Owners of gardens and terraces need a high-backed reclining folding chair with armrests. They eat in it at a table, then lean back to read or doze, and in winter they store it in a shed or cupboard. They want to change the back's angle without getting up, and to sit comfortably without cushions. One person must be able to fold the chair without tools. It must not fold when it is lifted, carried by its armrests or pushed across a terrace, nor tip backward at full recline.

It stays outdoors from spring to autumn, in sun and rain. It should dry soon after a shower, and whatever bare arms rest on must not become hot.

The maker is a garden-furniture works. Chairs leave it fully assembled, put together by hand without adjustment. It can look after only a limited number of tools, so left and right should share pieces where function allows.

| Target | Value |
|---|---|
| Yearly volume | 20,000 |
| Sitter | up to 130 kg |
| Push down near an armrest's front, when rising | 600 N |
| Pull up on an armrest | 200 N |
| Sideways push on one armrest, sitter seated | 350 N, no lasting set |
| Back from vertical | from 25° or less to 40° or more |
| Step between settings | 12° at most |
| Effort to release the back | 20 N per hand at most |
| Length of back support | 600 mm or more |
| Seat height, highest point | 400 to 520 mm |
| Clear seat width | 400 mm or more |
| Overall width | 700 mm at most |
| Armrests, back upright | pass under a table with 700 mm clear |
| Mass | 9 kg at most |
| Folded thickness | 300 mm at most |

The designer's answer:

**What the sitter does to the frame**

A 130 kg sitter weighs about 1,300 N. I size for 1,500 N on the seat, 410 N square to the back, 700 N down and 250 N up on an armrest, and 400 N sideways on one. The seat load is worst when someone perches near the front edge.

For the legs I compare two layouts. Legs that cross under the seat and run on up to the armrests must each span the whole base: 595 mm up and 670 mm along, so about 900 mm of tube. An inverted V, hinged under the armrest, spans the same base with legs of about 680 mm and folds shorter. I take the V, with its hinge 595 mm above the floor and 59° between the legs. The rear feet stand about 320 mm behind the hinge, and 165 mm behind the joint of seat and back, so a reclined sitter's weight should stay ahead of them.

A V wants to spread. With 1,500 N in mid-seat each rear foot carries about 266 N and each side of the seat's rear end about 37 N, and (266 × 323 − 37 × 106) / 194 gives some 420 N of tie force. The seat rail can be that tie. It pivots on the front leg, and a pin at its rear end lies in a sideways step of a guide on the rear leg. The sitter's weight pulls the pin into the step's closed end.

Lifting the chair or pushing its rear feet reverses that force: 50 N at a foot becomes 50 × 595 / 194 = 153 N at the pin. So a sprung catch stands 1.2 mm behind the pin's roller, as a strut in line with its own post. To fold, the user presses each catch's pad back until it clicks open and stays, then pushes the legs together. The leaving rollers knock the catches shut again and run about 226 mm down the guides.

**Cloth, and what holds it taut**

Wooden slats 15 mm thick over 0.55 m² would weigh about 5 kg. Coated polyester mesh weighs about 0.3 kg, dries quickly and needs no cushion. Its price is an inward pull: with 55 mm of sag, 1,500 × 470 / (8 × 55) = 1,600 N on the seat rails. Two welded spreaders in the seat and two in the back take it. They dive away from the cloth at 15° and 9°.

Seat and back rails are one aluminium extrusion, 25 × 24 mm, with a 7 mm channel and a 3 mm neck. A 6 mm rod sewn to the cloth's edge slides in from the end and cannot pull out through the neck. The tightest bend is R110, more than four times the depth.

The frame is 6063-T6, about 4.8 kg of it. Steel at half the wall would weigh 1.45 times as much, and with 3 kg of other pieces the chair would reach 10 kg. The rear legs are 44 × 25 ovals with 2 mm walls. The front legs are 27 × 25 boxes with 2.5 mm walls, because they bend most: with the load 100 mm behind the seat's front, 636 N at the foot times 211 mm is 134 Nm at the seat pivot, or about 85 MPa against a yield near 170.

That case puts about 1,200 N on each seat pivot, 30 mm inboard of the leg's inner wall. One thin wall cannot hold such a moment. A 14 mm stainless bush therefore crosses both walls, which bear about 80 MPa each.

**Setting the back by the armrests**

The sitter's hands are already on the armrests, so these should hold the back. At full recline, 410 N acting 369 mm from the back's hinge, over a lever of 148 mm, pulls each armrest with 510 N. A friction clamp with two faces at 0.2 would need 1,275 N of squeeze, which is hopeless with a 20 N hand effort and rain. Open notches hooked over a fixed pin would hold, but they come off when the chair is carried by its armrests.

I hide a notched rack in a groove under each armrest and close it with a slit steel plate. A 3 mm steel rocker on the leg hinge reaches up through the slit. Its heel pin rides on the plate and its finger pin lies in a notch. Raising the armrest 13 mm tips the finger out, yet both 12 mm pins stay captive above the 3.8 mm slit. The notch flanks are slightly undercut, so the back's pull draws the finger in. A 27° range with steps under 12° needs three steps; I make them 9°, which gives four settings. In the fold, a shoulder on the leg hinge lifts the armrest out of its notch.

Armrests and top rail are teak, which stays comfortable in the sun. The rack leaves 12 mm of wood above it.

**Making it**

At 20,000 a year, extrusions and moulds pay. Tubes are sawn or bent, drilled in jigs, TIG welded and powder coated, so every plastic piece goes in after the oven and closed tubes have vents. Hinges, guides, catches, racks and rollers are PA6-GF30 mouldings with draft and cored walls; feet, caps and covers are PP. Leg hinges, seat hinges, catches and feet are the same left and right. Guides and top corners must be handed.

The hinge half in the front leg sees 20 to 32 Nm at its mouth, so play there would be felt. Its body has 0.8 mm of room, and eight crush ribs measuring 22.4 × 20.4 grip the 22 × 20 bore. Rockers and plates are stamped from 3 mm stainless strip. The teak is routed, with its grain lengthwise. Hinge bolts with sleeve nuts, rivets, clips, washers, wood screws, dowel pins and the cloth's edge rod are bought.

**Order of assembly**

The leg, seat and back frames are welded, and the bushes are set in the front legs before coating. The rear frame gets feet, hinge halves, guides, springs, catches and rollers; the front frame gets spacers, feet and hinge halves. The cloths are drawn into their rails under tension, then end pieces close the channels. Each armrest takes its rack and rocker, and the plate is screwed on. Guide pins join the seat to the rear frame, shoulder screws join it to the front legs, and back, armrests, hinge bolts and covers follow.

**Check against the brief**

- Sitter: missed for want of reserve, though the sums above hold at 1,500 N. The tightest place is the root of the front leg's hinge spigot, an estimated 73 to 83 MPa against 100 to 110 at break. To be tested. A break there drops the sitter, and 100 / 83 is a reserve of only 1.2, so this hinge half must be die-cast in aluminium. Its grip in the bore, now left to crush ribs, has to be worked out afresh.
- Push down on an armrest: to be tested. With 7.5 mm of teak over the rack, 700 N would put an estimated 4.2 MPa across its grain, with little reserve. So 12 mm stand there: in bending this leaves 4.2 × (7.5 / 12)² = 1.6 MPa.
- Pull up: 250 N at the front puts 250 × 344 / 221 = 390 N on the plate and its six screws. To be tested.
- Sideways push: missed, by estimate. At 400 N on one arm the rear leg's wall at the crossbar sees up to 81 Nm, and it begins to set near 45. At 350 N a slight lean could remain. The rear legs need a thicker wall, to be worked out for the welded joint; it costs mass, and room in the bore for feet and hinge halves.
- Back: met, 18.6° to 45.6° in steps of 9°.
- Release effort: estimated at 12 to 17 N, to be tested.
- Back support: met, 683 mm of cloth.
- Seat height: met, 461 mm at the highest point.
- Clear seat width: met, 470 mm between the rails and 451 at the narrowest place, between the covers of the seat hinges.
- Overall width: met, 630 mm over the armrests.
- Table: met, 678 mm at the armrest's highest point.
- Mass: about 7.8 kg by estimate, under 9 but over the 6.6 kg I had set myself. The changes to rear legs and hinge halves add about 0.6 + 0.1 = 0.7 kg, even if the legs' walls double to 4 mm; that makes some 8.5 kg, still under 9. To be weighed.
- Folded thickness: about 245 mm as laid out, with the legs closed to 3°. To be measured on the first sample.
- Tipping at full recline, and staying open when lifted, carried or pushed: to be tested.
- Sun and rain: not shown. The mouldings need UV-stabilised grades, which the model doesn't name yet. These, the aluminium where stainless steel touches it, and the drying time need a weathering test.
- Comfort without cushions, and folding by one person: to be tried with users.

Two weak spots remain in the cloth. The seat may sag about 56 mm, and near the rails the spreaders clear only 55, so it may touch; the seat spreaders must dive deeper. It also cannot be tightened later, because the spreaders are welded in, so its creep has to be worked out and allowed for in the sewn width.

The model that follows still lacks the changes I ask for above, to hinge halves, rear legs, seat spreaders and moulding grades. I won't release it until it has them all and the cloth's creep is worked out.

design.py (build123d, millimetres) builds the pieces and their assembly, and ends with product, the parts list, where each made piece names the folder of its shop programs. Its other words: bodies: what moves as one, the first standing still; joins: how the copies of a body hold; joints: a tree, each at 0 in the pose drawn; stops: copies that meet at the end of a range; loops: pins that close a linkage; followers: pushed along until they touch; springs: their two ends; order: each copy with the way it comes from, and how far; show: about six seconds of the product at work; set: formed after fitting; along: threaded on before the wire is fixed; seat: steadied by a rider; limbs: a latch, tab or flap that bends as part of its piece; carries: the load of its use; yearly: how many are made in a year; spec: the ratings, loads, sizes and flows of such a product. Part 1 of 2:

FILE: design.py
"""High-back folding garden armchair, drawn fully reclined.

Pieces are drawn in side view (XY), with Z across the chair. side is +1 on the sitter's right, -1 on the left.
A course is a list of straights and (angle, radius) bends. An outline is a list of (x, y) or (x, y, radius) corners."""
from math import asin, atan2, cos, degrees, inf, radians, sin, sqrt, tan

from build123d import *


# Stance
HINGE_HEIGHT = 595
REAR_SLOPE, FRONT_SLOPE, BACK_SLOPE = 63, 58, 48  # to the floor
LEG_Z, RAIL_Z = 288, 247  # middles of legs and rails from the middle of the chair
FOLD = 55.9  # the legs close by this angle
BACK_STEPS = (0, 9, 18, 27)  # settings, counted from full recline

# Legs
WALL, FRONT_WALL, BAR_WALL, VENT_D = 2, 2.5, 4, 3  # front legs bend most, crossbars take the sway in metal that the welds soften
LEG_W, TUBE_R, SOLE_R, TOE = 25, 3, 2, 4
REAR_DEPTH, REAR_OFFSET, REAR_NECK, REAR_LENGTH = 44, -18, 38, 624
FRONT_DEPTH, FRONT_OFFSET, FRONT_NECK, FRONT_COURSE = 27, 26, 44, [120, (-9, 2800), 76]
BAR_DEPTH, BAR_W, REAR_BAR_AT, FRONT_BAR_AT, SEAT_PIVOT_AT = 30, 15, 478, 428, 170
PLUG_L, PLUG_WALL, BARB_AT, BARB_D, BARB_H, BARB_HOLE, SLIT = 14, 1.6, 11, 5, 0.7, 5.5, 1.2  # feet and caps

# Rails and slings
RAIL_W, RAIL_H, CAP_T = 24, 25, 4
SEAT_START, SEAT_COURSE = (-127, 403.5), [40, (7, 150), 339, (-19, 110), 42]
BACK_COURSE = [209, (10, 1400), 75, (-8.5, 500), 87]
SEAT_HINGE = Vector(-28, 27.5)  # from the rear end of the seat rail
BACK_NECK, ARM_PIVOT_AT, ARM_PIVOT_Y = 25, 171.5, -2.5
CLOTH, HEM, HEM_R, CLOTH_MARGIN = 1, 15, 1, 1
CHANNEL_D, CHANNEL_Y, CHANNEL_NECK, CHANNEL_WALL = 7, 7.5, 3, 1.5  # for a 6 mm keder
LIP_R, MOUTH_D, MOUTH_L, MOUTH_SINK = 0.6, 7.5, 5, 9.5  # the channel's lips are round, and its mouth leads the keder in
KEDER_D, KEDER_Y, KEDER_GAP, FLAG, FLAG_W = 6, 8, 0.25, 0.6, 15  # the keder ends this short of the pieces that close its channel
SPREADER_H, SPREADER_W, SPREADER_Y, SPREADER_RUN, SPREADER_TRIM = 15, 50, -4.5, 160, 4
SEAT_DIP, BACK_DIP = 15, 9  # the spreaders leave the rails at these angles, and clear 55 and 38 of sag
SEAT_SPREADERS, BACK_SPREADERS = (80, 375), (70, 625)

# Moulded joints
LEG_KNUCKLE, SEAT_KNUCKLE, KNUCKLE_GAP, FORK_TOP, FORK_R, EDGE_R = 23.5, 17, 0.5, 155, 13, 2
BAND_AT, BAND_W, BAND_DEPTH = 5, 1, 0.4  # the line round the leg fork's collar
COVER_H, COVER_DISC, COVER_STEP, LEG_BEVEL, SEAT_BEVEL = 9.5, 12, 0.5, 6, 3
CORNER_OUTER_R, CORNER_INNER_R, CORNER_REACH = 41, 29, 48
ELBOW = [(0, RAIL_H / 2), (0, -RAIL_H / 2), (-21, -RAIL_H / 2, 24), (-36, 8, 3), (-30, 19.5)]
TONGUE_NECK = [(REAR_NECK, -41), (REAR_NECK, 10), (-8, 10), (-8, -31), (0.5, -40.5, 8)]  # in the fold its shoulder lifts the armrest out of its notch
DRAFT, SLIDE_DRAFT, SHELL, COVER_WALL, COLLAR_WALL, BEAD = 1, 0.6, 3.5, 2, 1, 0.4
TONGUE_W, TONGUE_R, FORK_GAP, HUB_R, BOSS_R = 15.6, 18, 16.4, 7.5, 6.5
SPIGOT_L, SPIGOT_PLAY, RIVET_AT = 35, 0.4, 13
FORK_PLAY, CRUSH_R, CRUSH_L, CRUSH_PITCH = 0.8, 1, 30, 12  # room for the scatter of the front leg's bore, and the crush ribs that take it up
CRUSH, CRUSH_SPAN, RIVET_SEAT_D = 0.4, 16.5, 8  # the crests measure this much over the bore; the pairs at front and rear stand this far apart
TROUGH_W, TROUGH_FLOOR = 10.8, 4  # the seat tongue's spigot is a trough round the rail's channel
TONGUE_WEB = [(-7, 0), (0, 0), (25, -3), (22, -24), (-7, -28)]
TONGUE_HOLLOW = [(-3.5, 0), (0, 0), (21.5, -6.5, 1.5), (16, -16, 8), (5, -23, 8), (-3.5, -22.8, 1)]
TONGUE_SLIT, TONGUE_SLIT_END, FORK_SLIT, FORK_SLIT_END = 3.6, 16, 4.4, -11  # for the rocker
ELBOW_HOLLOW = [(0.7 - SHELL, -50), (-SHELL, RAIL_H / 2 - SHELL, 1.5), (-20, 13), (-27, 8), (-50, 8), (-51, -50)]

# Guide on the rear leg, with the roller that runs in it; heights count from the middle of the leg
GUIDE_Y, GUIDE_W, GUIDE_BASE, GUIDE_FLOOR, GUIDE_H = -26, 32, 8.5, 14.5, 25.7
GUIDE_TOP, GUIDE_END, GUIDE_RIVETS = 208.8, 474, (265, 364, 463)
GUIDE_CELLS, GUIDE_RIB, STEP_RIVET = 6, 3, 221
GUIDE_ROOT_R, HOOK_TOE, HOOK_TOE_R = 2, 7, 1  # the slot's walls leave the floor in a radius; the hook over its step runs on as a toe under the catch
ROLLER_D, ROLLER_L, ROLLER_FLANGE, ROLLER_RIM, SLOT_PLAY = 13, 11, 19, 1.2, 0.4
GUIDE_PIN_AT, GUIDE_PIN_Y, GUIDE_PIN_D, GUIDE_PIN_L = 21, -2, 8, 36.5  # as high in the seat rail as its channel allows
CLIP_D, CLIP_OUTSIDE, CLIP_T, CLIP_AT = 7, 14, 0.9, 24.7  # DIN 6799 clip on the pin, with room for the widest coated rail

# Sprung catch at the top of the guide: its nose drops in behind the roller. To fold the chair its pad is pressed back until a springy
# tongue clicks over a tooth on the hood; it stays open until the leaving roller knocks its tail, and springs shut again
CATCH, CATCH_SWING = Vector(206.8, GUIDE_Y), 36
LEVER = [(-2.5, 0), (2, 0), (2, 22, 10), (-2, 32.5, 3), (-40, 29.5), (-40, 26), (-4.5, 28, 1), (-2.5, 21, 8)]  # beyond its elbow
PAD, PAD_W = (-56, -36, 25.8, 29.8, 1.5), 12  # for the thumb, up the leg and clear above the seat rail
TAIL = [(0, -6), (20, -10.2, 1), (0, -1.8)]  # lies in the guide's rear wall while the catch is shut
CLICK_R, CLICK_AT, CLICK_L, CLICK_T, CLICK_BARB = 20, 145, 18, 1.8, 2  # the tongue: its barb's point from the post, length, thickness, barb
CLICK_BITE, CLICK_FLANK, CLICK_TIP_R, CLICK_RIB = 1.7, 50, 0.4, 4  # barb and tooth; with their points rounded the tongue springs 1.1
CATCH_R, CATCH_Z, CATCH_T, NOSE_W, NOSE_PLAY, HOOD_PLAY = 6.5, 18.9, 5.5, 6, 1.2, 0.3
POST_D, ARBOR_D, POST_H, POST_PILOT, POST_SCREW_D, POST_SCREW_L, POST_WASHER_T = 6, 7.4, 24.6, 2.5, 2.9, 9.5, 0.8
WIRE, COIL_R, COIL_TURNS, COIL_PITCH, PRELOAD = 0.9, 4.6, 2.5, 1, 20  # the torsion spring, wound up by PRELOAD degrees
SPRING_LEG, SPRING_RUN, SPRING_BEND, SPRING_TIP, SPRING_HOLE, SPRING_TURN = 7, 4, 1.9, 3, 1.3, 10

# Armrests, both of one length and outline; X runs along them from the pivot
ARM_W, ARM_UNDER, ARM_EDGE = 54, -16, 6
ARM_OUTLINE = [(-15, -14, 7), (60, ARM_UNDER, 500), (385, ARM_UNDER, 250), (444, -25, 11), (444, 6, 21), (380, 24.5, 200), (120, 24.5, 400), (-20, 10.5, 7)]

# A steel rocker on the leg hinge reaches up into each armrest. Its heel pin rides on the rack plate, its finger pin lies in a notch
# of the rack. Lifting the armrest tips the rocker until the finger rides on the plate too
HEEL, FINGER, FINGER_D, FINGER_L, PRESS = Vector(-60, 34), Vector(-5, 47), 6, 12, 0.03  # from the leg hinge
ROCKER_T, ROCKER = 3, [(12, -10, 9.5), (0.4, 53.5, 6.5), (-66.5, 53.5, 6.5), (-66.5, 25.8, 6.5), (-15, 38, 10), (-9, -10, 9.5)]
RACK_X, RACK_W, RACK_H, RACK_ROOF, RACK_SLIT, GROOVE_PLAY = (140, 307), 13, 25.5, 2.7, 3.8, 0.5
RAMP, TOOTH_Y, TOOTH_R, RACK_OVERRUN = 25, -3, 1.5, 2
GATE_FLAT = 0.8  # on the rack's rear end, keeps the gate's vestige off the teak
UNDERCUT, STOP_UNDERCUT = 1, 13  # of the flanks against the finger's way out, so that the back's pull draws it in
PLATE_X, PLATE_W, PLATE_T, PLATE_R, PLATE_SLIT_X = (134, 316), 40, 3, 6, (143, 307)
PLATE_SCREWS = [(x, z) for x in (156, 222, 288) for z in (-14, 14)]

# Top rail
TOP_W, TOP_T, TOP_BOW, TOP_EDGE, TOP_REAR = 33, 20, 28, 6, -47
TENON_X, TENON_W, TENON_T, TENON_L, TENON_WALL, TENON_SCREW_AT = -33, 20, 10, 20, 3, 12
TOP_GAP, CORNER_WEB_X = 0.25, -39

# Pivots and fasteners
RIVET_D, RIVET_HOLE, RIVET_CLEAR, RIVET_GRIP = 4, 4.2, 4.5, 5.5  # the larger hole lies under the head
PLAY, COATED_PLAY = 0.2, 0.3  # in bare holes; in powder-coated ones
SLEEVE_D, SLEEVE_L, SLEEVE_THREAD, SLEEVE_HEAD = 8, 30, 27, 17
BOLT_D, BOLT_L, BOLT_THREAD, BOLT_HEAD, BOLT_HEAD_H = 6, 20, 18, 14.5, 2
BOSS_W = 32.5  # over a fork's bosses: the sleeve nut ends short of the bolt's plain neck, and both heads seat on them
PIN_BRIM, PIN_HEAD_H, PIN_CHAMFER = 2.5, 3, 0.6
# Shoulder screws, set with threadlocker (see joins): (diameter, length) of head, shoulder and thread, and the hexagon socket's (width, depth)
SEAT_SCREW = {"head": (16, 6), "shoulder": (10, 48), "thread": (8, 11), "pitch": 1.25, "socket": (5, 4), "relief": (6.25, 2)}  # seats in the pivot bush
ARM_SCREW = {"head": (13, 5), "shoulder": (8, 52), "thread": (6, 12), "pitch": 1, "socket": (4, 3), "relief": (4.6, 1.5)}  # seats on the cross dowel's spot face
SEAT_WASHER_T, SPACER_D, SPACER_L = 2, 18, 16.3
# The pivot bush reaches from the seat rail through both walls of the front leg; its tail is peened flush and lies under the powder coat
BUSH_D, BUSH_L, BUSH_TAIL, BUSH_HEAD = 14, 41, 8, 10
BUSH_PLAY, BUSH_BORE_L, BUSH_THREAD_L, BUSH_DRILL_L = 0.08, 21, 13, 15  # round the screw's shoulder, and beyond its seat
DOWEL_D, DOWEL_L, DOWEL_CHAMFER, DOWEL_SLOT, DOWEL_SLOT_L = 10, 12, 0.5, 1.5, 1  # cross dowel M6 in the armrest
DOWEL_SEAT_D, DOWEL_SEAT_Z = 8.4, 3  # its spot face
SCREW_D, SCREW_HOLE, SCREW_PILOT, PLATE_SCREW_L, TENON_SCREW_L = 3.5, 3.8, 2.5, 20, 16


def polar(r, angle):
    return Vector(r * cos(radians(angle)), r * sin(radians(angle)))


def span(step):
    return radians(abs(step[0])) * step[1] if isinstance(step, tuple) else step


def length(course):
    return sum(map(span, course))


def station(course, s=inf):
    """The place at distance s along a course, X pointing onward."""
    at = Location()
    for step in course:
        run = max(0, min(s, span(step)))
        if isinstance(step, tuple):
            centre = Pos(0, step[1] if step[0] > 0 else -step[1])
            at *= centre * Rot(Z=step[0] * run / span(step)) * centre.inverse()
        else:
            at *= Pos(run, 0)
        s -= run
    return at


def upright(x, z, angle):
    """A side-view frame in the chair's middle plane."""
    return Pos(x, 0, z) * Rot(X=90) * Rot(Z=angle)


def seen_from(frame, place):
    return (frame.inverse() * place).position


def crossing(a, u, b, v):
    """Where the line from a at the angle u meets that from b at the angle v."""
    return a + polar((b - a).cross(polar(1, v)).Z / sin(radians(v - u)), u)


def swung(place, pivot, angle):
    return pivot * Rot(Z=angle) * pivot.inverse() * place


# Frames of the linkage
REAR = upright(0, HINGE_HEIGHT, 180 + REAR_SLOPE)
FRONT = upright(0, HINGE_HEIGHT, -FRONT_SLOPE)
REAR_LEG = REAR * Pos(REAR_NECK, REAR_OFFSET)
FRONT_LEG = FRONT * Pos(FRONT_NECK, FRONT_OFFSET)
REAR_FOOT = REAR_LEG * Pos(REAR_LENGTH, 0)
FRONT_FOOT = FRONT_LEG * station(FRONT_COURSE)
SEAT_PIVOT = FRONT_LEG * station(FRONT_COURSE, SEAT_PIVOT_AT)
SEAT = upright(*SEAT_START, 0)
BACK_HINGE = SEAT * Pos(SEAT_HINGE) * Rot(Z=station(BACK_COURSE).orientation.Z - BACK_SLOPE)
BACK = BACK_HINGE * Pos(-BACK_NECK, 0) * station(BACK_COURSE).inverse()
CORNER = BACK * Rot(Z=BACK_SLOPE)
ARM_PIVOT = BACK * station(BACK_COURSE, length(BACK_COURSE) - ARM_PIVOT_AT) * Pos(0, ARM_PIVOT_Y)
REACHES = [seen_from(REAR, swung(ARM_PIVOT, BACK_HINGE, -a)).length for a in BACK_STEPS]  # from the arm's pivot to the leg hinge
RACK_FLOOR = ARM_UNDER + PLATE_T
PIN_LINE = RACK_FLOOR + FINGER_D / 2
ARM_SLOPE = degrees(asin((HINGE_HEIGHT - ARM_PIVOT.position.Z) / REACHES[0]) + asin((HEEL.Y - PIN_LINE) / REACHES[0]))
ARM = upright(ARM_PIVOT.position.X, ARM_PIVOT.position.Z, ARM_SLOPE)
ROCKER_HUB = upright(0, HINGE_HEIGHT, ARM_SLOPE)
POST = REAR * Pos(CATCH)
SPRING = POST * Rot(Z=SPRING_TURN)
END_ON = Rot(Y=90) * Rot(Z=90)  # turns a piece that is drawn along Z onto a tube's end


def in_armrest(pin, reach, tip=0):
    """Where a pin of the rocker lies when the rocker is tipped about its heel."""
    y = PIN_LINE - HEEL.rotate(Axis.Z, -tip).Y
    return Vector(sqrt(reach**2 - y**2), y) + pin.rotate(Axis.Z, -tip)


def bearing(v):
    return degrees(atan2(v.Y, v.X))


# Sizes that follow
RAIL_IN, RAIL_OUT, LEG_IN = RAIL_Z - RAIL_W / 2, RAIL_Z + RAIL_W / 2, LEG_Z - LEG_W / 2
BAR_LENGTH, TOP_HALF = 2 * LEG_IN, RAIL_IN - TOP_GAP
BORE_TOP, BORE_BOTTOM = CHANNEL_Y - CHANNEL_D / 2 - CHANNEL_WALL, WALL - RAIL_H / 2
BORE_W, BORE_H, BORE_Y = RAIL_W - 2 * WALL, BORE_TOP - BORE_BOTTOM, (BORE_TOP + BORE_BOTTOM) / 2
BACK_RIVETS = [station(BACK_COURSE, s) * Pos(0, BORE_Y) for s in (RIVET_AT, length(BACK_COURSE) - RIVET_AT)]
GUIDE_PIN = SEAT * Pos(GUIDE_PIN_AT, GUIDE_PIN_Y)
LATCHED = seen_from(REAR, GUIDE_PIN)
STEP = LATCHED - polar(SLOT_PLAY / 2, 45)  # the sitter's weight holds the roller in this step of the guide
LIFT = bearing(FINGER - HEEL)  # the rocker tips this far
NOTCHES, HEELS = ([in_armrest(pin, reach) for reach in REACHES] for pin in (FINGER, HEEL))
FLANKS = [bearing(in_armrest(FINGER, reach, LIFT / 2) - notch) - (UNDERCUT if k else STOP_UNDERCUT) for k, (reach, notch) in enumerate(zip(REACHES, NOTCHES))]
SHOULDER_D, ARM_PIN_D = SEAT_SCREW["shoulder"][0], ARM_SCREW["shoulder"][0]
BUSH_Z = LEG_IN + LEG_W - BUSH_L  # its mouth
GUIDE_PIN_Z = RAIL_OUT + PLAY - CLIP_AT  # under its head
CLICK_ROOT = Vector(CLICK_R + CLICK_BARB + CLICK_T / 2, -CLICK_L).rotate(Axis.Z, CLICK_AT)
TOOTH_AT = CLICK_AT + CATCH_SWING - degrees(CLICK_BITE / tan(radians(CLICK_FLANK)) / (CLICK_R + CLICK_BITE / 2))  # behind the barb of the open catch
SPRING_Z = LEG_Z - GUIDE_FLOOR - WIRE / 2 - 0.05
TOP_UNDER = CORNER_INNER_R - polar(CORNER_INNER_R + RAIL_H / 2, BACK_SLOPE).X + 0.6
CORNER_ROOF = TOP_UNDER + TOP_T - 3
TOP = CORNER * Pos(0, TOP_UNDER) * Rot(X=-90) * Rot(Z=-90)
CLOTH_Y, HEM_HALF, HEM_AT = RAIL_H / 2 + FLAG, RAIL_Z - FLAG_W - CLOTH_MARGIN, CLOTH_MARGIN + HEM_R + CLOTH
SIDES, MIN, MID, MAX = (1, -1), Align.MIN, Align.CENTER, Align.MAX


# ---------------------------------------------------------------- shapes that the pieces share
def rounded(*corners):
    points = [tuple(c)[:2] for c in corners]
    if sum(a[0] * b[1] - a[1] * b[0] for a, b in zip(points, points[1:] + points[:1])) < 0:
        points.reverse()
    with BuildSketch() as shape:
        Polygon(*points, align=None)
        for x, y, r in (c for c in corners if isinstance(c, tuple) and len(c) == 3):
            fillet(shape.vertices().sort_by_distance((x, y, 0))[0], r)
    return shape.face()


def oblong(x0, x1, y0, y1, r):
    return rounded((x0, y0, r), (x1, y0, r), (x1, y1, r), (x0, y1, r))


def disc(r, at=(0, 0)):
    return Face(Wire.make_circle(r, Plane(Vector(at))))


def blended(sketch, knuckle, r):
    """Rounds the corners where a neck leaves a knuckle that is centred on the origin."""
    face = sketch.face()
    necks = [v for v in face.vertices() if abs(Vector(v).length - knuckle) < 1e-4]
    ways = lambda v: [e.tangent_at(Vector(v)) for e in face.edges() if e.distance_to(v) < 1e-4]
    return face.fillet_2d(r, [v for v in necks if Vector.cross(*ways(v)).length > 0.05])


def swept(section, course, margin=0):
    marks = [min(max(length(course[:i]), margin), length(course) - margin) for i in range(len(course) + 1)]
    with BuildPart() as bar:
        with BuildLine():
            for step, a, b in zip(course, marks, marks[1:]):
                p, m, q = (station(course, s).position for s in (a, (a + b) / 2, b))
                ThreePointArc(p, m, q) if isinstance(step, tuple) else Line(p, q)
        with BuildSketch(Plane.YZ.offset(margin)):
            add(section)
        sweep()
    return bar.part


def lofted(section, *levels):
    """Through a section that is inset at each height; levels are (z, inset)."""
    with BuildPart() as part:
        for z, inset in levels:
            with BuildSketch(Plane.XY.offset(z)):
                add(section(inset))
        loft(ruled=True)
    return part.part


def lathed(*outline, socket=None):
    """socket is a hexagon's (width, depth) in the top face."""
    with BuildPart() as part:
        with BuildSketch(Plane.XZ):
            add(rounded(*outline))
        revolve(axis=Axis.Z)
        if socket:
            with BuildSketch(Plane.XY.offset(max(p[1] for p in outline))):
                RegularPolygon(socket[0] / 2, 6, major_radius=False)
            extrude(amount=-socket[1], mode=Mode.SUBTRACT)
    return part.part


def drilled(part, holes):
    """Holes are (point, direction, diameter, depth)."""
    with BuildPart() as piece:
        add(part)
        for at, along, d, depth in holes:
            with BuildSketch(Plane(at, z_dir=along)):
                Circle(d / 2)
            extrude(amount=depth, mode=Mode.SUBTRACT)
    return piece.part


def countersunk(part, holes):
    """Holes are (point, direction, diameter, depth, diameter of the countersink)."""
    with BuildPart() as piece:
        add(part)
        for at, along, d, depth, sink in holes:
            with Locations(Plane(at, z_dir=-along)):
                CounterSinkHole(d / 2, sink / 2, depth, 90)
    return piece.part


def inner_hole(at, side, width, d, depth=2 * WALL):
    """A hole from the face that looks toward the middle of the chair."""
    return Vector(at.X, at.Y, -side * width / 2), Vector(0, 0, side), d, depth


def neck_hole(x, y, way, d=RIVET_HOLE):
    """For the rivet that pins a joint into the leg that starts at x."""
    return Vector(x + RIVET_AT, y), Vector(0, way), d, 2 * RIVET_D


def barb_hole(course, y):
    """In the underside of a tube's end, for the barb of a foot or cap."""
    at = station(course) * Pos(-BARB_AT, y)
    return at.position, Plane(at).y_dir * (-1 if y > 0 else 1), BARB_HOLE, 2 * WALL


# ---------------------------------------------------------------- aluminium frame
def oval(inset=0):
    with BuildSketch() as section:
        Ellipse(REAR_DEPTH / 2 - inset, LEG_W / 2 - inset)
    return section.face()


def box_section(inset=0):
    with BuildSketch() as section:
        RectangleRounded(FRONT_DEPTH - 2 * inset, LEG_W - 2 * inset, max(TUBE_R - inset, 1))
    return section.face()


def hollow(face, wall):
    with BuildSketch() as section:
        add(face)
        offset(amount=-wall, mode=Mode.SUBTRACT)
    return section.face()


def bar_section():
    with BuildSketch() as section:
        SlotOverall(BAR_DEPTH, BAR_W)
    return hollow(section.face(), BAR_WALL)


def rail_section():
    housing = CHANNEL_D / 2 + CHANNEL_WALL
    with BuildSketch() as section:
        RectangleRounded(RAIL_H, RAIL_W, TUBE_R)
        RectangleRounded(RAIL_H - 2 * WALL, BORE_W, TUBE_R - WALL, mode=Mode.SUBTRACT)
        add(rounded((RAIL_H / 2, -housing), (RAIL_H / 2, housing), (BORE_TOP, housing, TUBE_R), (BORE_TOP, -housing, TUBE_R)))
        with Locations((CHANNEL_Y, 0)):
            Circle(CHANNEL_D / 2, mode=Mode.SUBTRACT)
            Rectangle(RAIL_H, CHANNEL_NECK, align=(MIN, MID), mode=Mode.SUBTRACT)
        fillet([v for v in section.vertices() if abs(abs(v.Y) - CHANNEL_NECK / 2) < 1e-4], LIP_R)
    return section.face()

def rear_leg_holes(side):
    guide = [inner_hole(Vector(x - REAR_NECK, GUIDE_Y - REAR_OFFSET), side, LEG_W, RIVET_HOLE, 3 * WALL) for x in (STEP_RIVET, *GUIDE_RIVETS)]
    return [*guide, neck_hole(0, REAR_DEPTH / 2, -1, RIVET_CLEAR), barb_hole([REAR_LENGTH], REAR_DEPTH / 2)]


def front_leg_holes(side):
    pivot = inner_hole(seen_from(FRONT_LEG, SEAT_PIVOT), side, LEG_W, BUSH_D)
    return [pivot, neck_hole(0, -FRONT_DEPTH / 2, 1, RIVET_CLEAR), barb_hole(FRONT_COURSE, -FRONT_DEPTH / 2)]


def bush_tail_hole(side):  # in the front leg's outer wall
    return *inner_hole(seen_from(FRONT_LEG, SEAT_PIVOT), -side, LEG_W, BUSH_TAIL), BUSH_HEAD

def back_rail_holes(side):
    rivets = [inner_hole(at.position, side, RAIL_W, RIVET_CLEAR) for at in BACK_RIVETS]
    return [*rivets, inner_hole(seen_from(BACK, ARM_PIVOT), side, RAIL_W, ARM_PIN_D + COATED_PLAY, RAIL_W)]


SEAT_RAIL_HOLES = [*(inner_hole(seen_from(SEAT, at), 1, RAIL_W, d + COATED_PLAY, RAIL_W) for at, d in ((SEAT_PIVOT, SHOULDER_D), (GUIDE_PIN, GUIDE_PIN_D))),
                   barb_hole(SEAT_COURSE, -RAIL_H / 2)]
CROSSBAR_HOLES = [inner_hole(Vector(BAR_LENGTH / 2, 0), 1, BAR_W, VENT_D, BAR_W / 2)]  # vent and drain, underneath
MOUTH = (Vector(0, CHANNEL_Y), Vector(1, 0), MOUTH_D, MOUTH_L, MOUTH_SINK)


def make_rear_leg(side, arcs=30):
    outer, inner = (Wire([oval(inset).edge().trim(k / arcs, (k + 1) / arcs) for k in range(arcs)]) for inset in (0, WALL))
    return drilled(swept(Face(outer, [inner]), [REAR_LENGTH]), rear_leg_holes(side))


def make_front_leg(side):
    return countersunk(drilled(swept(hollow(box_section(), FRONT_WALL), FRONT_COURSE), front_leg_holes(side)), [bush_tail_hole(side)])


def make_crossbar():
    return drilled(swept(bar_section(), [BAR_LENGTH]), CROSSBAR_HOLES)


def make_seat_rail():
    return countersunk(drilled(swept(rail_section(), SEAT_COURSE), SEAT_RAIL_HOLES), [MOUTH])


def make_back_rail(side):
    return countersunk(drilled(swept(rail_section(), BACK_COURSE), back_rail_holes(side)), [MOUTH])


def spreader_blank(dip):
    """Where the bent tube starts, and its course; X runs from rail to rail."""
    run, bow = SPREADER_TRIM + SPREADER_RUN, (RAIL_IN - polar(SPREADER_RUN, dip).X) / sin(radians(dip))
    return Rot(Z=-dip) * Pos(-SPREADER_TRIM, 0), [run, (2 * dip, bow), run]


def spreader_vent(dip):
    at = Rot(Z=-dip) * Pos(SPREADER_RUN - 2 * SPREADER_H, -SPREADER_H / 2)
    return at.position, Plane(at).y_dir, VENT_D, 2 * WALL


def make_spreader(dip):  # holds the rails apart; its mitred ends dive away from the loaded cloth
    section, (start, course) = oblong(-SPREADER_H / 2, SPREADER_H / 2, -SPREADER_W / 2, SPREADER_W / 2, TUBE_R), spreader_blank(dip)
    with BuildPart() as spreader:
        add(start * swept(hollow(section, WALL), course))
        Box(2 * RAIL_IN, RAIL_IN, RAIL_IN, align=(MIN, MID, MID), mode=Mode.INTERSECT)
    return drilled(spreader.part, [spreader_vent(dip)])


# ---------------------------------------------------------------- slings
def make_sling(course):  # drawn stretched and flat from rail to rail; its keders are sewn on about 6 closer
    with BuildSketch() as section:
        with Locations((CLOTH_Y, 0)):
            Rectangle(CLOTH, 2 * RAIL_Z, align=(MIN, MID))
    with BuildPart() as sling:
        add(swept(section.sketch, course, HEM_AT))
        for s, way in ((HEM_AT, 1), (length(course) - HEM_AT, -1)):  # end hems, folded under between the keders
            with BuildSketch(Plane(station(course, s) * Pos(0, CLOTH_Y - HEM_R))):
                Circle(HEM_R + CLOTH)
                Circle(HEM_R, mode=Mode.SUBTRACT)
                split(bisect_by=Plane.YZ, keep=Keep.BOTTOM if way > 0 else Keep.TOP)
                with Locations((way * HEM / 2, -HEM_R - CLOTH / 2)):
                    Rectangle(HEM, CLOTH)
            extrude(amount=HEM_HALF, both=True)
    return sling.part


def make_keder(course, side):  # the hem rod in its woven sleeve, bought by the metre
    with BuildSketch() as section:
        with Locations((KEDER_Y, 0)):
            Circle(KEDER_D / 2)
            Rectangle(CLOTH_Y - KEDER_Y, FLAG, align=(MIN, MID))
        with Locations((RAIL_H / 2, -side * FLAG_W / 2)):
            Rectangle(FLAG, FLAG_W, align=(MIN, MID))
    return swept(section.sketch, course, KEDER_GAP)


# ---------------------------------------------------------------- moulded joints
def slab(outline, width, edge=0, seam=None):
    """An outline drafted both ways from Z = 0; its edges are rounded, except at the seam with the tube."""
    with BuildPart() as part:
        extrude(outline, width / 2, taper=DRAFT)
        if edge:
            fillet(part.faces().sort_by(Axis.Z)[-1].edges().sort_by(lambda e: (e.center() - Vector(*seam)).length)[1:], edge)
        mirror(about=Plane.XY)
    return part.part


def pockets(outline, width, web=SHELL):
    """Drafted pockets from both sides, down to a web."""
    with BuildPart() as part:
        extrude(Pos(Z=width / 2) * outline, (web - width) / 2, taper=DRAFT)
        mirror(about=Plane.XY)
    return part.part


def slide_core(outline, angle, gap=FORK_GAP, reach=100):
    """The room between two cheeks; it widens toward angle, the way its slide leaves."""
    narrow, wide = (gap / 2 + s * reach * tan(radians(SLIDE_DRAFT)) for s in (-1, 1))
    with BuildPart() as core:
        with BuildSketch(Plane.XZ.rotated((0, 0, angle))):
            Polygon((-reach, -narrow), (reach, -wide), (reach, wide), (-reach, narrow), align=None)
        extrude(amount=reach, both=True)
        extrude(outline, FORK_GAP, both=True, mode=Mode.INTERSECT)
    return core.part


def spigot(depth, width, play=SPIGOT_PLAY):
    """A plug along +X for a tube's bore."""
    y = (depth - play) / 2
    return slab(rounded((-1, -y), (SPIGOT_L, -y, EDGE_R), (SPIGOT_L, y, EDGE_R), (-1, y)), width - play, 1.2, (-1, 0))


def ribbed_spigot(depth, width):
    """Eight crush ribs are pressed into the bore; their tapered ends lead in. Those at front and rear carry the sitter,
    and stand at the corners, on the side walls. Between the rear pair a seat backs the rivet."""
    y, z = (depth + CRUSH) / 2 - CRUSH_R, (width + CRUSH) / 2 - CRUSH_R
    rib = Rot(Y=90) * lathed((0, -1), (CRUSH_R, -1), (CRUSH_R, CRUSH_L - 5), (CRUSH_R / 4, CRUSH_L), (0, CRUSH_L))
    with BuildPart() as plug:
        add(spigot(depth, width, FORK_PLAY))
        with Locations(*[(0, s * a, t * b) for a, b in ((y, CRUSH_SPAN / 2), (CRUSH_PITCH / 2, z)) for s in SIDES for t in SIDES]):
            add(rib)
        with BuildSketch(Plane.XZ.offset(depth / 2)):
            with Locations((RIVET_AT, 0)):
                Circle(RIVET_SEAT_D / 2)
        extrude(amount=-FORK_PLAY, taper=-60)
    return plug.part


def forked(body, core):
    """Opens a knuckle into two cheeks; their bosses hold the bolt heads clear for the covers."""
    with BuildPart() as fork:
        add(body)
        add(slab(disc(BOSS_R), BOSS_W))
        add(core, mode=Mode.SUBTRACT)
        Cylinder((SLEEVE_D + PLAY) / 2, BOSS_W, mode=Mode.SUBTRACT)
    return fork.part


def fork_shoulder(inset):
    """The flat top that passes under the armrest, and the corner where it meets the leg's front."""
    top, y = polar(LEG_KNUCKLE - inset, FORK_TOP), FRONT_OFFSET + FRONT_DEPTH / 2 - inset
    return top, (top.X + (y - top.Y) * tan(radians(180 - FORK_TOP)), y, FORK_R - inset)


def leg_fork_core():
    (top, corner), collar = fork_shoulder(SHELL + 0.5), FRONT_NECK - SHELL
    slit = slide_core(rounded((FORK_SLIT_END, 0), (FORK_SLIT_END - 1, 40), (-28, 40), (-29, 0)), -90, FORK_SLIT)
    return slit + slide_core(rounded((collar + 1, -60), (collar - 0.5, corner[1], 2), corner, top, (-30, top.Y - 2), (-31, -60)), -90)


def leg_fork_hollow():
    """In the spigot."""
    with BuildPart() as core:
        with BuildSketch(Plane.YZ.offset(FRONT_NECK)):
            with Locations((FRONT_OFFSET, 0)):
                RectangleRounded(FRONT_DEPTH - 2 * RIVET_GRIP - PLAY, LEG_W - 2 * (FRONT_WALL + SHELL) - FORK_PLAY, 1.5)
        extrude(amount=2 * SPIGOT_L, taper=-SLIDE_DRAFT)
    return core.part


LEG_FORK_HOLE = neck_hole(FRONT_NECK, FRONT_OFFSET - FRONT_DEPTH / 2, 1)
LEG_TONGUE_HOLE = neck_hole(REAR_NECK, REAR_OFFSET + REAR_DEPTH / 2, -1)


def make_leg_fork():
    (top, corner), rear = fork_shoulder(0), FRONT_OFFSET - FRONT_DEPTH / 2
    with BuildSketch() as outline:
        add(rounded((FRONT_NECK, rear), (FRONT_NECK, corner[1]), corner, top, (0, 0), (0, rear)))
        Circle(LEG_KNUCKLE)
    with BuildPart() as fork:
        add(slab(blended(outline, LEG_KNUCKLE, TUBE_R), LEG_W, EDGE_R, (FRONT_NECK, FRONT_OFFSET)))
        with BuildSketch(Plane.YZ.offset(FRONT_NECK - BAND_AT)):
            with Locations((FRONT_OFFSET, 0)):
                Rectangle(FRONT_DEPTH + 2, LEG_W + 2)
                add(box_section(BAND_DEPTH), mode=Mode.SUBTRACT)
        extrude(amount=BAND_W / 2, both=True, mode=Mode.SUBTRACT)
        with Locations((FRONT_NECK, FRONT_OFFSET)):
            add(ribbed_spigot(FRONT_DEPTH - 2 * FRONT_WALL, LEG_W - 2 * FRONT_WALL))
        add(leg_fork_hollow(), mode=Mode.SUBTRACT)
    return drilled(forked(fork.part, leg_fork_core()), [LEG_FORK_HOLE])


def leg_tongue_core():
    """The hollow in the spigot."""
    r = LEG_KNUCKLE + 3
    with BuildPart() as core:
        with Locations(Pos(0, REAR_OFFSET) * END_ON):
            add(lofted(oval, (TONGUE_NECK[3][0] + SHELL, WALL + 3.2), (REAR_NECK + 2 * SPIGOT_L, WALL + 2.1)))
        split(bisect_by=Plane(Vector(TONGUE_NECK[3]), z_dir=polar(1, 42)).offset(SHELL))
        extrude(Rot(Z=DRAFT) * rounded((-r, -r), (r, -r, r), (r, r), (-r, r)), LEG_W, both=True, mode=Mode.SUBTRACT)
        with Locations(Pos(LEG_TONGUE_HOLE[0]) * Pos(0, -RIVET_GRIP) * Rot(Z=SLIDE_DRAFT)):
            Box(200, 10, LEG_W, align=(MID, MIN, MID), mode=Mode.SUBTRACT)  # flat for the rivet's tail
    return core.part


def leg_tongue_slit():
    """For the rocker."""
    return slide_core((disc(LEG_KNUCKLE) + oblong(-40, TONGUE_SLIT_END, -50, 30, 1)).face(), 180, TONGUE_SLIT)


def make_leg_tongue():
    with BuildSketch() as neck:
        add(rounded(*TONGUE_NECK))
        Circle(LEG_KNUCKLE + KNUCKLE_GAP, mode=Mode.SUBTRACT)
    with BuildSketch() as blade:
        add(rounded(*TONGUE_WEB))
        Circle(TONGUE_R)
    with BuildSketch() as dish:
        add(rounded(*TONGUE_HOLLOW))
        Circle(TONGUE_R - SHELL)
    with BuildPart() as tongue:
        with Locations((-REAR_NECK, REAR_OFFSET)):
            add(swept(oval(), [2 * REAR_NECK]))
        add(slab(neck.faces().sort_by(SortBy.AREA)[-1], LEG_W + 2), mode=Mode.INTERSECT)
        add(slab(blended(blade, TONGUE_R, EDGE_R), TONGUE_W))
        with Locations((REAR_NECK - 1, REAR_OFFSET)):
            add(swept(oval(WALL + SPIGOT_PLAY / 2), [SPIGOT_L + 2]) & slab(oblong(-5, SPIGOT_L + 1, -REAR_DEPTH, REAR_DEPTH, 1), LEG_W))
        add(pockets(blended(dish, TONGUE_R - SHELL, 1.5), TONGUE_W, TONGUE_SLIT + 2 * SHELL), mode=Mode.SUBTRACT)
        add(slab(disc(HUB_R), TONGUE_W))
        add(leg_tongue_core(), mode=Mode.SUBTRACT)
        add(leg_tongue_slit(), mode=Mode.SUBTRACT)
        Cylinder((SLEEVE_D + PLAY) / 2, LEG_W, mode=Mode.SUBTRACT)
    return drilled(tongue.part, [LEG_TONGUE_HOLE])


def back_fork_core():
    collar, inside = SHELL - BACK_NECK, RAIL_H / 2 - SHELL
    half = [(collar, inside - 0.2, 1.5), (-15.3, inside), (-6, 20), (60, 21)]
    with BuildPart() as core:
        add(slide_core(rounded(*half, *[(x, -y, *r) for x, y, *r in half[::-1]]), 0))
        with BuildSketch(Plane.YZ.offset(collar + 2)):
            with Locations((BORE_Y, 0)):
                RectangleRounded(BORE_H - 5, RAIL_W - 2 * RIVET_GRIP + 2 * PLAY, 1.5)
        extrude(amount=-SPIGOT_L - 3, taper=SLIDE_DRAFT)
    return core.part


def make_back_fork():
    with BuildSketch() as outline:
        Rectangle(BACK_NECK, RAIL_H, align=(MAX, MID))
        Circle(SEAT_KNUCKLE)
    with BuildPart() as fork:
        add(slab(blended(outline, SEAT_KNUCKLE, TUBE_R), RAIL_W, EDGE_R, (-BACK_NECK, 0)))
        with Locations(Pos(-BACK_NECK, BORE_Y) * Rot(Z=180)):
            add(spigot(BORE_H, BORE_W))
        with Locations((-BACK_NECK - RIVET_AT, BORE_Y)):
            Cylinder(RIVET_HOLE / 2, RAIL_W, mode=Mode.SUBTRACT)
    return forked(fork.part, back_fork_core())


def seat_tongue_core():
    return slide_core((rounded(*ELBOW_HOLLOW) - disc(SEAT_KNUCKLE + 2.5, SEAT_HINGE)).face(), -90)


def seat_tongue_trough():
    """Between the spigot's two cheeks, which fill the rail's height beside its channel."""
    with BuildPart() as core:
        with BuildSketch(Plane.YZ):
            add(oblong(BORE_BOTTOM + SPIGOT_PLAY / 2 + TROUGH_FLOOR, RAIL_H, -TROUGH_W / 2, TROUGH_W / 2, EDGE_R))
        extrude(amount=2 * SPIGOT_L, taper=-SLIDE_DRAFT)
    return core.part


def make_seat_tongue():
    with BuildPart() as tongue:
        add(slab(rounded(*ELBOW), RAIL_W, EDGE_R, (0, 0)))
        with Locations(SEAT_HINGE):
            add(pockets(disc(SEAT_KNUCKLE + KNUCKLE_GAP + PLAY), RAIL_W, 0), mode=Mode.SUBTRACT)
            add(slab(rounded((0, 0), *[polar(SEAT_KNUCKLE + 5, a) for a in (256, 285, 315)]), TONGUE_W - 2 * PLAY))
            add(slab(disc(SEAT_KNUCKLE - PLAY), TONGUE_W))
            add(pockets(disc(SEAT_KNUCKLE - 3), TONGUE_W), mode=Mode.SUBTRACT)
            add(slab(disc(HUB_R), TONGUE_W))
            Cylinder((SLEEVE_D + PLAY) / 2, RAIL_W, mode=Mode.SUBTRACT)
        add(spigot(RAIL_H - 2 * WALL, BORE_W))
        add(seat_tongue_trough(), mode=Mode.SUBTRACT)
        add(pockets(disc((GUIDE_PIN_D + PLAY) / 2 + PLAY, (GUIDE_PIN_AT, GUIDE_PIN_Y)), RAIL_W, 0), mode=Mode.SUBTRACT)
        add(seat_tongue_core(), mode=Mode.SUBTRACT)
    return tongue.part


def make_cover(knuckle, width, bevel, head):
    """A dome with a raised disc; the bead of its inner collar snaps under the head of the bolt or sleeve nut."""
    outer, brim, roof = knuckle - 0.3, COVER_H - COVER_STEP, COVER_H - COVER_WALL
    side, knee, bore, catch = outer - 0.15, brim - 0.7 * bevel, head / 2 + 0.08, (BOSS_W - width) / 2
    outside = [(outer, 0), (side, knee, 3), (outer - bevel, brim, 2), (COVER_DISC, brim), (COVER_DISC - COVER_STEP, COVER_H), (0, COVER_H)]
    bead = [(bore, catch), (bore - BEAD, catch - BEAD), (bore - BEAD, catch - 0.6), (bore + PLAY, 0)]
    collar = [(bore - 0.06, roof), *bead, (bore + COLLAR_WALL, 0), (bore + COLLAR_WALL + 0.1, roof)]
    skirt = [(outer - bevel - 0.6, roof), (side - COVER_WALL, knee - 1), (outer - COVER_WALL, 0)]
    return lathed(*outside, (0, roof), *collar, *skirt)


def corner_core():
    """The hollow under the corner."""
    pull = 270 - BACK_SLOPE
    collar, web = polar(SHELL, pull - 90) - polar(RAIL_H / 2 - SHELL, pull), Vector(CORNER_WEB_X, CORNER_ROOF)
    roof = [(collar.X, collar.Y, 2), (-6, CORNER_ROOF, 25), (web.X, web.Y, 3)]
    return slide_core(rounded(collar + polar(60, pull + DRAFT), *roof, web + polar(60, pull - DRAFT)), pull)


def corner_pocket():
    """In the spigot, for the rivet's tail."""
    with BuildPart() as pocket:
        with BuildSketch(Plane(Rot(Z=-BACK_SLOPE) * Pos(SPIGOT_L / 2 - 1, BORE_Y, BORE_W / 2))):
            RectangleRounded(SPIGOT_L - 4, BORE_H - 5, 1.5)
        extrude(amount=RIVET_GRIP - WALL - BORE_W, taper=DRAFT)
    return pocket.part


TENON_HOLE = (Vector(TENON_X, TOP_UNDER, -RAIL_W / 2 - TOP_GAP - TENON_SCREW_AT), Vector(0, 1), 0.8 * SCREW_D, TOP_T)


def make_corner(side):
    piece = drilled(corner_moulding(), [TENON_HOLE])
    return piece if side > 0 else mirror(piece, Plane.XY)


def corner_moulding():
    front, rear = (polar(s * RAIL_H / 2, 90 - BACK_SLOPE) for s in SIDES)
    a, b = (p + polar(r * tan(radians(BACK_SLOPE / 2)) + 0.5, 180 - BACK_SLOPE) for p, r in ((front, CORNER_OUTER_R), (rear, CORNER_INNER_R)))
    outline = rounded(front, (a.X, a.Y, CORNER_OUTER_R), (-CORNER_REACH, a.Y, 7), (-CORNER_REACH, b.Y, 4), (b.X, b.Y, CORNER_INNER_R), rear)
    with BuildPart() as corner:
        add(slab(outline, RAIL_W, EDGE_R, (0, 0)))
        with Locations(Rot(Z=-BACK_SLOPE) * Pos(0, BORE_Y)):
            add(spigot(BORE_H, BORE_W))
            with Locations((RIVET_AT, 0)):
                Cylinder(RIVET_HOLE / 2, RAIL_W, mode=Mode.SUBTRACT)
        add(corner_pocket(), mode=Mode.SUBTRACT)
        root = Plane((TENON_X, TOP_UNDER + TOP_T / 2, -RAIL_W / 2), x_dir=(1, 0, 0), z_dir=(0, 0, -1))
        with BuildSketch(root):  # the tenon that carries the top rail
            SlotOverall(TENON_W - PLAY / 2, TENON_T - PLAY / 2)
        extrude(amount=TENON_L, taper=SLIDE_DRAFT)
        with BuildSketch(root):
            SlotOverall(TENON_W - 2 * TENON_WALL, TENON_T - 2 * TENON_WALL)
        extrude(amount=TENON_L, taper=-SLIDE_DRAFT, mode=Mode.SUBTRACT)
        add(corner_core(), mode=Mode.SUBTRACT)
    return corner.part

# ---------------------------------------------------------------- feet and caps
def barb(at, out, ahead):
    """A round button that stands out of a springy tongue into a hole of the tube; its ramp lies ahead."""
    with BuildPart() as button:
        extrude(Pos(Z=-1.5) * disc(BARB_D / 2), 1.5 + BARB_H)
        split(bisect_by=Plane((-BARB_D / 4, 0, BARB_H), z_dir=(tan(radians(15)), 0, 1)), keep=Keep.BOTTOM)
    return Plane(at, x_dir=ahead, z_dir=out) * button.part


def plugged(head, section, wall, core, way):
    """Adds a hollow stub along -Z for a tube's bore. A slit tongue on the X side given by way snaps its barb into the tube."""
    inset, bore = wall + SPIGOT_PLAY / 2, -section(wall).bounding_box().min.X
    with BuildPart() as piece:
        add(head)
        add(lofted(section, (0, inset), (-PLUG_L, inset + 0.15)))
        add(barb((way * bore, 0, -BARB_AT), (way, 0, 0), (0, 0, -1)))
        add(core, mode=Mode.SUBTRACT)
        with BuildSketch(Plane.XY.offset(-1)):
            with Locations((way * bore, 0)):
                with GridLocations(0, BARB_D + 1 + SLIT, 1, 2):
                    Rectangle(bore, SLIT)
        extrude(amount=-PLUG_L, taper=-SLIDE_DRAFT, mode=Mode.SUBTRACT)
    return piece.part

def make_foot(section, wall, place, way, toe=0, high=40):
    """Drawn from the tube's end along +Z; the sole lies on the floor, and toe is bevelled off its front."""
    floor, inside = Plane((place * END_ON).inverse()), wall + SPIGOT_PLAY / 2 + PLUG_WALL
    shape, core = split(lofted(section, (0, 0), (high, 0.6)), floor), split(lofted(section, (-PLUG_L, inside), (high, inside + 0.6)), floor.offset(SHELL))
    soles = [floor]
    if toe:
        soles.append(Plane(shape.faces().filter_by(floor)[0].edges().sort_by(Axis.X)[-1].center(), z_dir=floor.z_dir - (1, 0, 0)).offset(toe))
        shape, core = split(shape, soles[1]), split(core, soles[1].offset(SHELL))
    with BuildPart() as foot:
        add(shape)
        fillet([edge for sole in soles for edge in foot.faces().filter_by(sole).edges()], SOLE_R)
        Cylinder(VENT_D / 2, 2 * high, mode=Mode.SUBTRACT)  # drain
    return plugged(foot.part, section, wall, core, way)


def rail_bore(inset):
    """The rail's hollow under the channel, at an inset of WALL."""
    return oblong(inset - RAIL_H / 2, BORE_TOP + WALL - inset, inset - RAIL_W / 2, RAIL_W / 2 - inset, 1.2)


def make_seat_cap():
    inside = WALL + SPIGOT_PLAY / 2 + PLUG_WALL
    with BuildPart() as cap:
        with BuildSketch():
            RectangleRounded(RAIL_H, RAIL_W, TUBE_R)
        extrude(amount=CAP_T, taper=DRAFT)
        fillet(cap.edges().group_by(Axis.Z)[-1], EDGE_R)
    return plugged(cap.part, rail_bore, WALL, lofted(rail_bore, (-PLUG_L, inside), (CAP_T - 3, inside + 0.2)), -1)


# ---------------------------------------------------------------- guide and catch
def vee(point, base):
    """A barb or tooth on the X axis, as three corners."""
    half = abs(point - base) / tan(radians(CLICK_FLANK))
    return (base, half), (point, 0, CLICK_TIP_R), (base, -half)


def guide_pocket(outline, floor, r, where=lambda at: True):
    """With a radius at the foot of its walls."""
    with BuildPart() as pocket:
        extrude(Pos(Z=floor) * outline, GUIDE_H, taper=-SLIDE_DRAFT)
        fillet([edge for edge in pocket.edges().group_by(Axis.Z)[0] if where(edge.center())], r)
    return pocket.part


def make_guide(side):
    half, hood = (ROLLER_D + SLOT_PLAY) / 2, CATCH_R + HOOD_PLAY
    low, high, end, r = GUIDE_Y - half, GUIDE_Y + half, GUIDE_END - SHELL, half - 0.01
    rear, front, nose, top = low - SHELL, low - SHELL + GUIDE_W, STEP.Y + half + SHELL, CATCH.X - hood - SHELL
    step = [(STEP.X + half, high, 3), (STEP.X + half, STEP.Y + half, r), (STEP.X - half, STEP.Y + half, r)]
    outline = [(top, rear, 10), (GUIDE_END, rear, 5), (GUIDE_END, front, 3), (STEP.X + 18, front, 10), (STEP.X + 6, nose, 10), (CATCH.X, nose, 8), (top, high, 8)]
    stop = [CATCH + Vector(LEVER[0][0], y).rotate(Axis.Z, CATCH_SWING) for y in (40, 0)]  # the hood's end stops the lever, and takes the spring's leg
    tip, toe = STEP.Y - 1, STEP.Y - 1 - HOOK_TOE  # of the hook
    room = [*stop, (CATCH.X, low + 1), (STEP.X, low + 1), (STEP.X, toe), (GUIDE_TOP, toe), (GUIDE_TOP, nose - 6, 8), (GUIDE_TOP + 10, nose + 4)]
    tail = [(CATCH.X, low), (CATCH.X + 11.5, low - 1.9, 1.5), (STEP.X, low + 1), (CATCH.X, low + 1)]  # room for the catch's tail
    tooth = vee(CLICK_R + CLICK_BITE, CLICK_R + CLICK_BITE - CLICK_RIB / 2 * tan(radians(CLICK_FLANK)))
    pitch = (GUIDE_END - STEP.X - half - GUIDE_RIB) / GUIDE_CELLS
    with BuildPart() as guide:
        extrude(Pos(Z=GUIDE_BASE) * rounded(*outline), GUIDE_H - GUIDE_BASE, taper=SLIDE_DRAFT)
        fillet(guide.edges().group_by(Axis.Z)[-1], 1)
        with BuildSketch(Plane(Pos(CATCH.X, CATCH.Y, GUIDE_BASE) * Rot(Z=TOOTH_AT))):  # the rib whose tooth holds the catch open
            add(rounded((hood + 1, CLICK_RIB / 2), *tooth, (hood + 1, -CLICK_RIB / 2)))
        extrude(amount=POST_H - GUIDE_BASE, taper=SLIDE_DRAFT)
        add(guide_pocket(rounded((STEP.X - half, low, r), (end, low, 3), (end, high, 3), *step), GUIDE_FLOOR, GUIDE_ROOT_R), mode=Mode.SUBTRACT)
        add(guide_pocket(rounded(*room), GUIDE_FLOOR, GUIDE_ROOT_R, lambda at: at.X > GUIDE_TOP and abs(at.Y - toe) < 1), mode=Mode.SUBTRACT)  # rounded only at the toe's end
        add(guide_pocket(oblong(CATCH.X, STEP.X, toe - 3, tip, 1.5), CATCH_Z - HOOD_PLAY, HOOK_TOE_R), mode=Mode.SUBTRACT)  # over the toe, for the catch's nose
        extrude(Pos(Z=GUIDE_FLOOR) * disc(hood, CATCH), GUIDE_H, taper=-SLIDE_DRAFT, mode=Mode.SUBTRACT)
        extrude(Pos(Z=CATCH_Z - HOOD_PLAY) * rounded(*tail), GUIDE_H, taper=-SLIDE_DRAFT, mode=Mode.SUBTRACT)
        for size, height in ((ARBOR_D, CATCH_Z - PLAY), (POST_D, POST_H)):  # the post for spring and catch
            extrude(Pos(Z=GUIDE_FLOOR) * disc(size / 2, CATCH), height - GUIDE_FLOOR, taper=SLIDE_DRAFT)
        extrude(Pos(Z=POST_H) * disc(POST_PILOT / 2, CATCH), -POST_SCREW_L, taper=SLIDE_DRAFT, mode=Mode.SUBTRACT)
        with BuildSketch(Plane.XY.offset(GUIDE_BASE)):  # cored from the leg's side
            with Locations(((STEP.X + half + GUIDE_END) / 2, (high + front + 1) / 2)):
                with GridLocations(pitch, 0, GUIDE_CELLS, 1):
                    RectangleRounded(pitch - GUIDE_RIB, front - high - 2 * GUIDE_RIB, 1.5)
            with Locations((STEP.X + half + GUIDE_RIB, STEP.Y)):
                add(rounded((0, -4), (11, -4), (0, 4, 1)))
        extrude(amount=GUIDE_H - GUIDE_BASE - GUIDE_RIB, taper=SLIDE_DRAFT, mode=Mode.SUBTRACT)
        extrude(Pos(Z=GUIDE_BASE) * disc(half + 0.8, STEP), GUIDE_FLOOR - GUIDE_BASE - GUIDE_RIB, taper=DRAFT, mode=Mode.SUBTRACT)
        with Locations((REAR_NECK, REAR_OFFSET)):  # saddle on the leg
            add(swept(oval(), [GUIDE_END]), mode=Mode.SUBTRACT)
        with Locations(*[(x, GUIDE_Y) for x in (STEP_RIVET, *GUIDE_RIVETS)]):
            Cylinder(RIVET_CLEAR / 2, 2 * GUIDE_H, mode=Mode.SUBTRACT)
    return guide.part if side < 0 else mirror(guide.part, Plane.XY)


def make_catch():
    """The nose is a strut from the post to the roller; its hollow end can't be cammed aside."""
    aim, seat = LATCHED - CATCH, ROLLER_D / 2 + 0.5
    inner, outer, barb = CLICK_R + CLICK_BARB, CLICK_R + CLICK_BARB + CLICK_T, vee(CLICK_R, CLICK_R + CLICK_BARB)
    with BuildSketch() as outline:
        Rectangle(aim.length - seat / 2, NOSE_W, rotation=bearing(aim), align=(MIN, MID))
        with Locations(polar(aim.length - ROLLER_D / 2 - NOSE_PLAY + seat, bearing(aim))):
            Circle(seat, mode=Mode.SUBTRACT)
        fillet(outline.vertices().sort_by_distance(aim)[:2], 0.5)
        add(rounded(*LEVER))
        Circle(CATCH_R)
        fillet(outline.vertices().sort_by_distance((LEVER[1][0], 1.2 * CATCH_R))[0], 1)
        add(Rot(Z=CLICK_AT) * rounded(*barb, (inner, -CLICK_L - 2), (outer, -CLICK_L - 2), (outer, barb[0][1], 1)))  # the tongue
        fillet(outline.vertices().sort_by_distance(CLICK_ROOT)[:2], 0.8)
    with BuildPart() as catch:
        add(slab(outline.face(), CATCH_T))
        add(slab(rounded(*TAIL), CATCH_T))
        add(slab(oblong(*PAD), PAD_W))
        Hole((POST_D + PLAY) / 2)
        with Locations(Rot(Z=SPRING_TURN) * Pos(COIL_R, SPRING_RUN + SPRING_BEND)):
            Hole(SPRING_HOLE / 2)
    return catch.part


def make_catch_spring(side):
    """One leg lies against the hood, the other turns up into the catch; opening the catch winds it tighter."""
    rise, half, knee = COIL_PITCH * COIL_TURNS, WIRE / 2 + 0.02, SPRING_RUN + SPRING_BEND
    with BuildPart() as spring:
        with BuildLine(Plane.YZ.offset(COIL_R)):
            FilletPolyline((0, rise), (knee, rise), (knee, rise + SPRING_BEND + SPRING_TIP), radius=SPRING_BEND)
        with BuildSketch(Plane.XZ):
            with Locations((COIL_R, rise)):
                Circle(WIRE / 2)
        sweep()
        with Locations(Pos(-COIL_R, 0) * Rot(X=-90)):
            Cylinder(WIRE / 2, SPRING_LEG, align=(MID, MID, MIN))
        add(Pos(Z=-half) * make_washer(2 * (COIL_R - half), 2 * (COIL_R + half), rise + 2 * half))  # the close-wound coil
    return spring.part if side < 0 else mirror(spring.part, Plane.XY)


def make_roller():
    with BuildPart() as roller:
        extrude(disc(ROLLER_D / 2), ROLLER_L, taper=SLIDE_DRAFT)
        extrude(disc(ROLLER_FLANGE / 2), ROLLER_RIM)
        extrude(disc((GUIDE_PIN_D + PLAY) / 2), ROLLER_L, taper=-SLIDE_DRAFT, mode=Mode.SUBTRACT)
    return roller.part


def make_spacer():  # on the pivot bush, between seat rail and front leg
    with BuildPart() as spacer:
        add(slab(disc(SPACER_D / 2), SPACER_L))
        Hole((BUSH_D + 2 * PLAY) / 2)
    return spacer.part


# ---------------------------------------------------------------- rocker and rack
def make_rocker():
    with BuildPart() as rocker:
        extrude(rounded(*ROCKER), ROCKER_T / 2, both=True)
        Hole((SLEEVE_D + PLAY) / 2)
        with Locations(HEEL, FINGER):
            Hole((FINGER_D - PRESS) / 2)
    return rocker.part


def rack_window():
    """A notch for each setting: a flank in front, a ramp behind. The first flank runs down to the plate and is the stop at full recline;
    the rear wall stops the heel."""
    r, below, tips = FINGER_D / 2, Vector(0, RACK_FLOOR - 1), Vector(0, TOOTH_Y)
    peaks = [crossing(notch + polar(r, flank + 90), flank, notch + polar(r, RAMP + 90), RAMP) for notch, flank in zip(NOTCHES, FLANKS)]
    teeth = [*(crossing(a, RAMP, b, flank) for a, b, flank in zip(peaks, peaks[1:], FLANKS[1:])), crossing(peaks[-1], RAMP, tips, 0)]
    wall = HEELS[-1] - (RACK_OVERRUN + r, 0)
    corners = [corner for peak, tooth in zip(peaks, teeth) for corner in ((peak.X, peak.Y, r), (tooth.X, tooth.Y, TOOTH_R))]
    return rounded(crossing(peaks[0], FLANKS[0], below, 0), *corners, *(crossing(wall, 90 - 3 * DRAFT, level, 0) for level in (tips, below)))


def rack_core(wide=RACK_W):
    """The room under the teeth, and the slit for the rocker between their two rows."""
    with BuildPart() as core:
        with BuildSketch():
            with Locations((sum(RACK_X) / 2, 0)):
                SlotOverall(RACK_X[1] - RACK_X[0] - 2 * RACK_ROOF, RACK_SLIT + PLAY)
        extrude(amount=RACK_H - RACK_ROOF, taper=SLIDE_DRAFT)
        extrude(Rot(X=90) * Pos(0, -RACK_FLOOR) * rack_window(), wide, both=True)
    return core.part
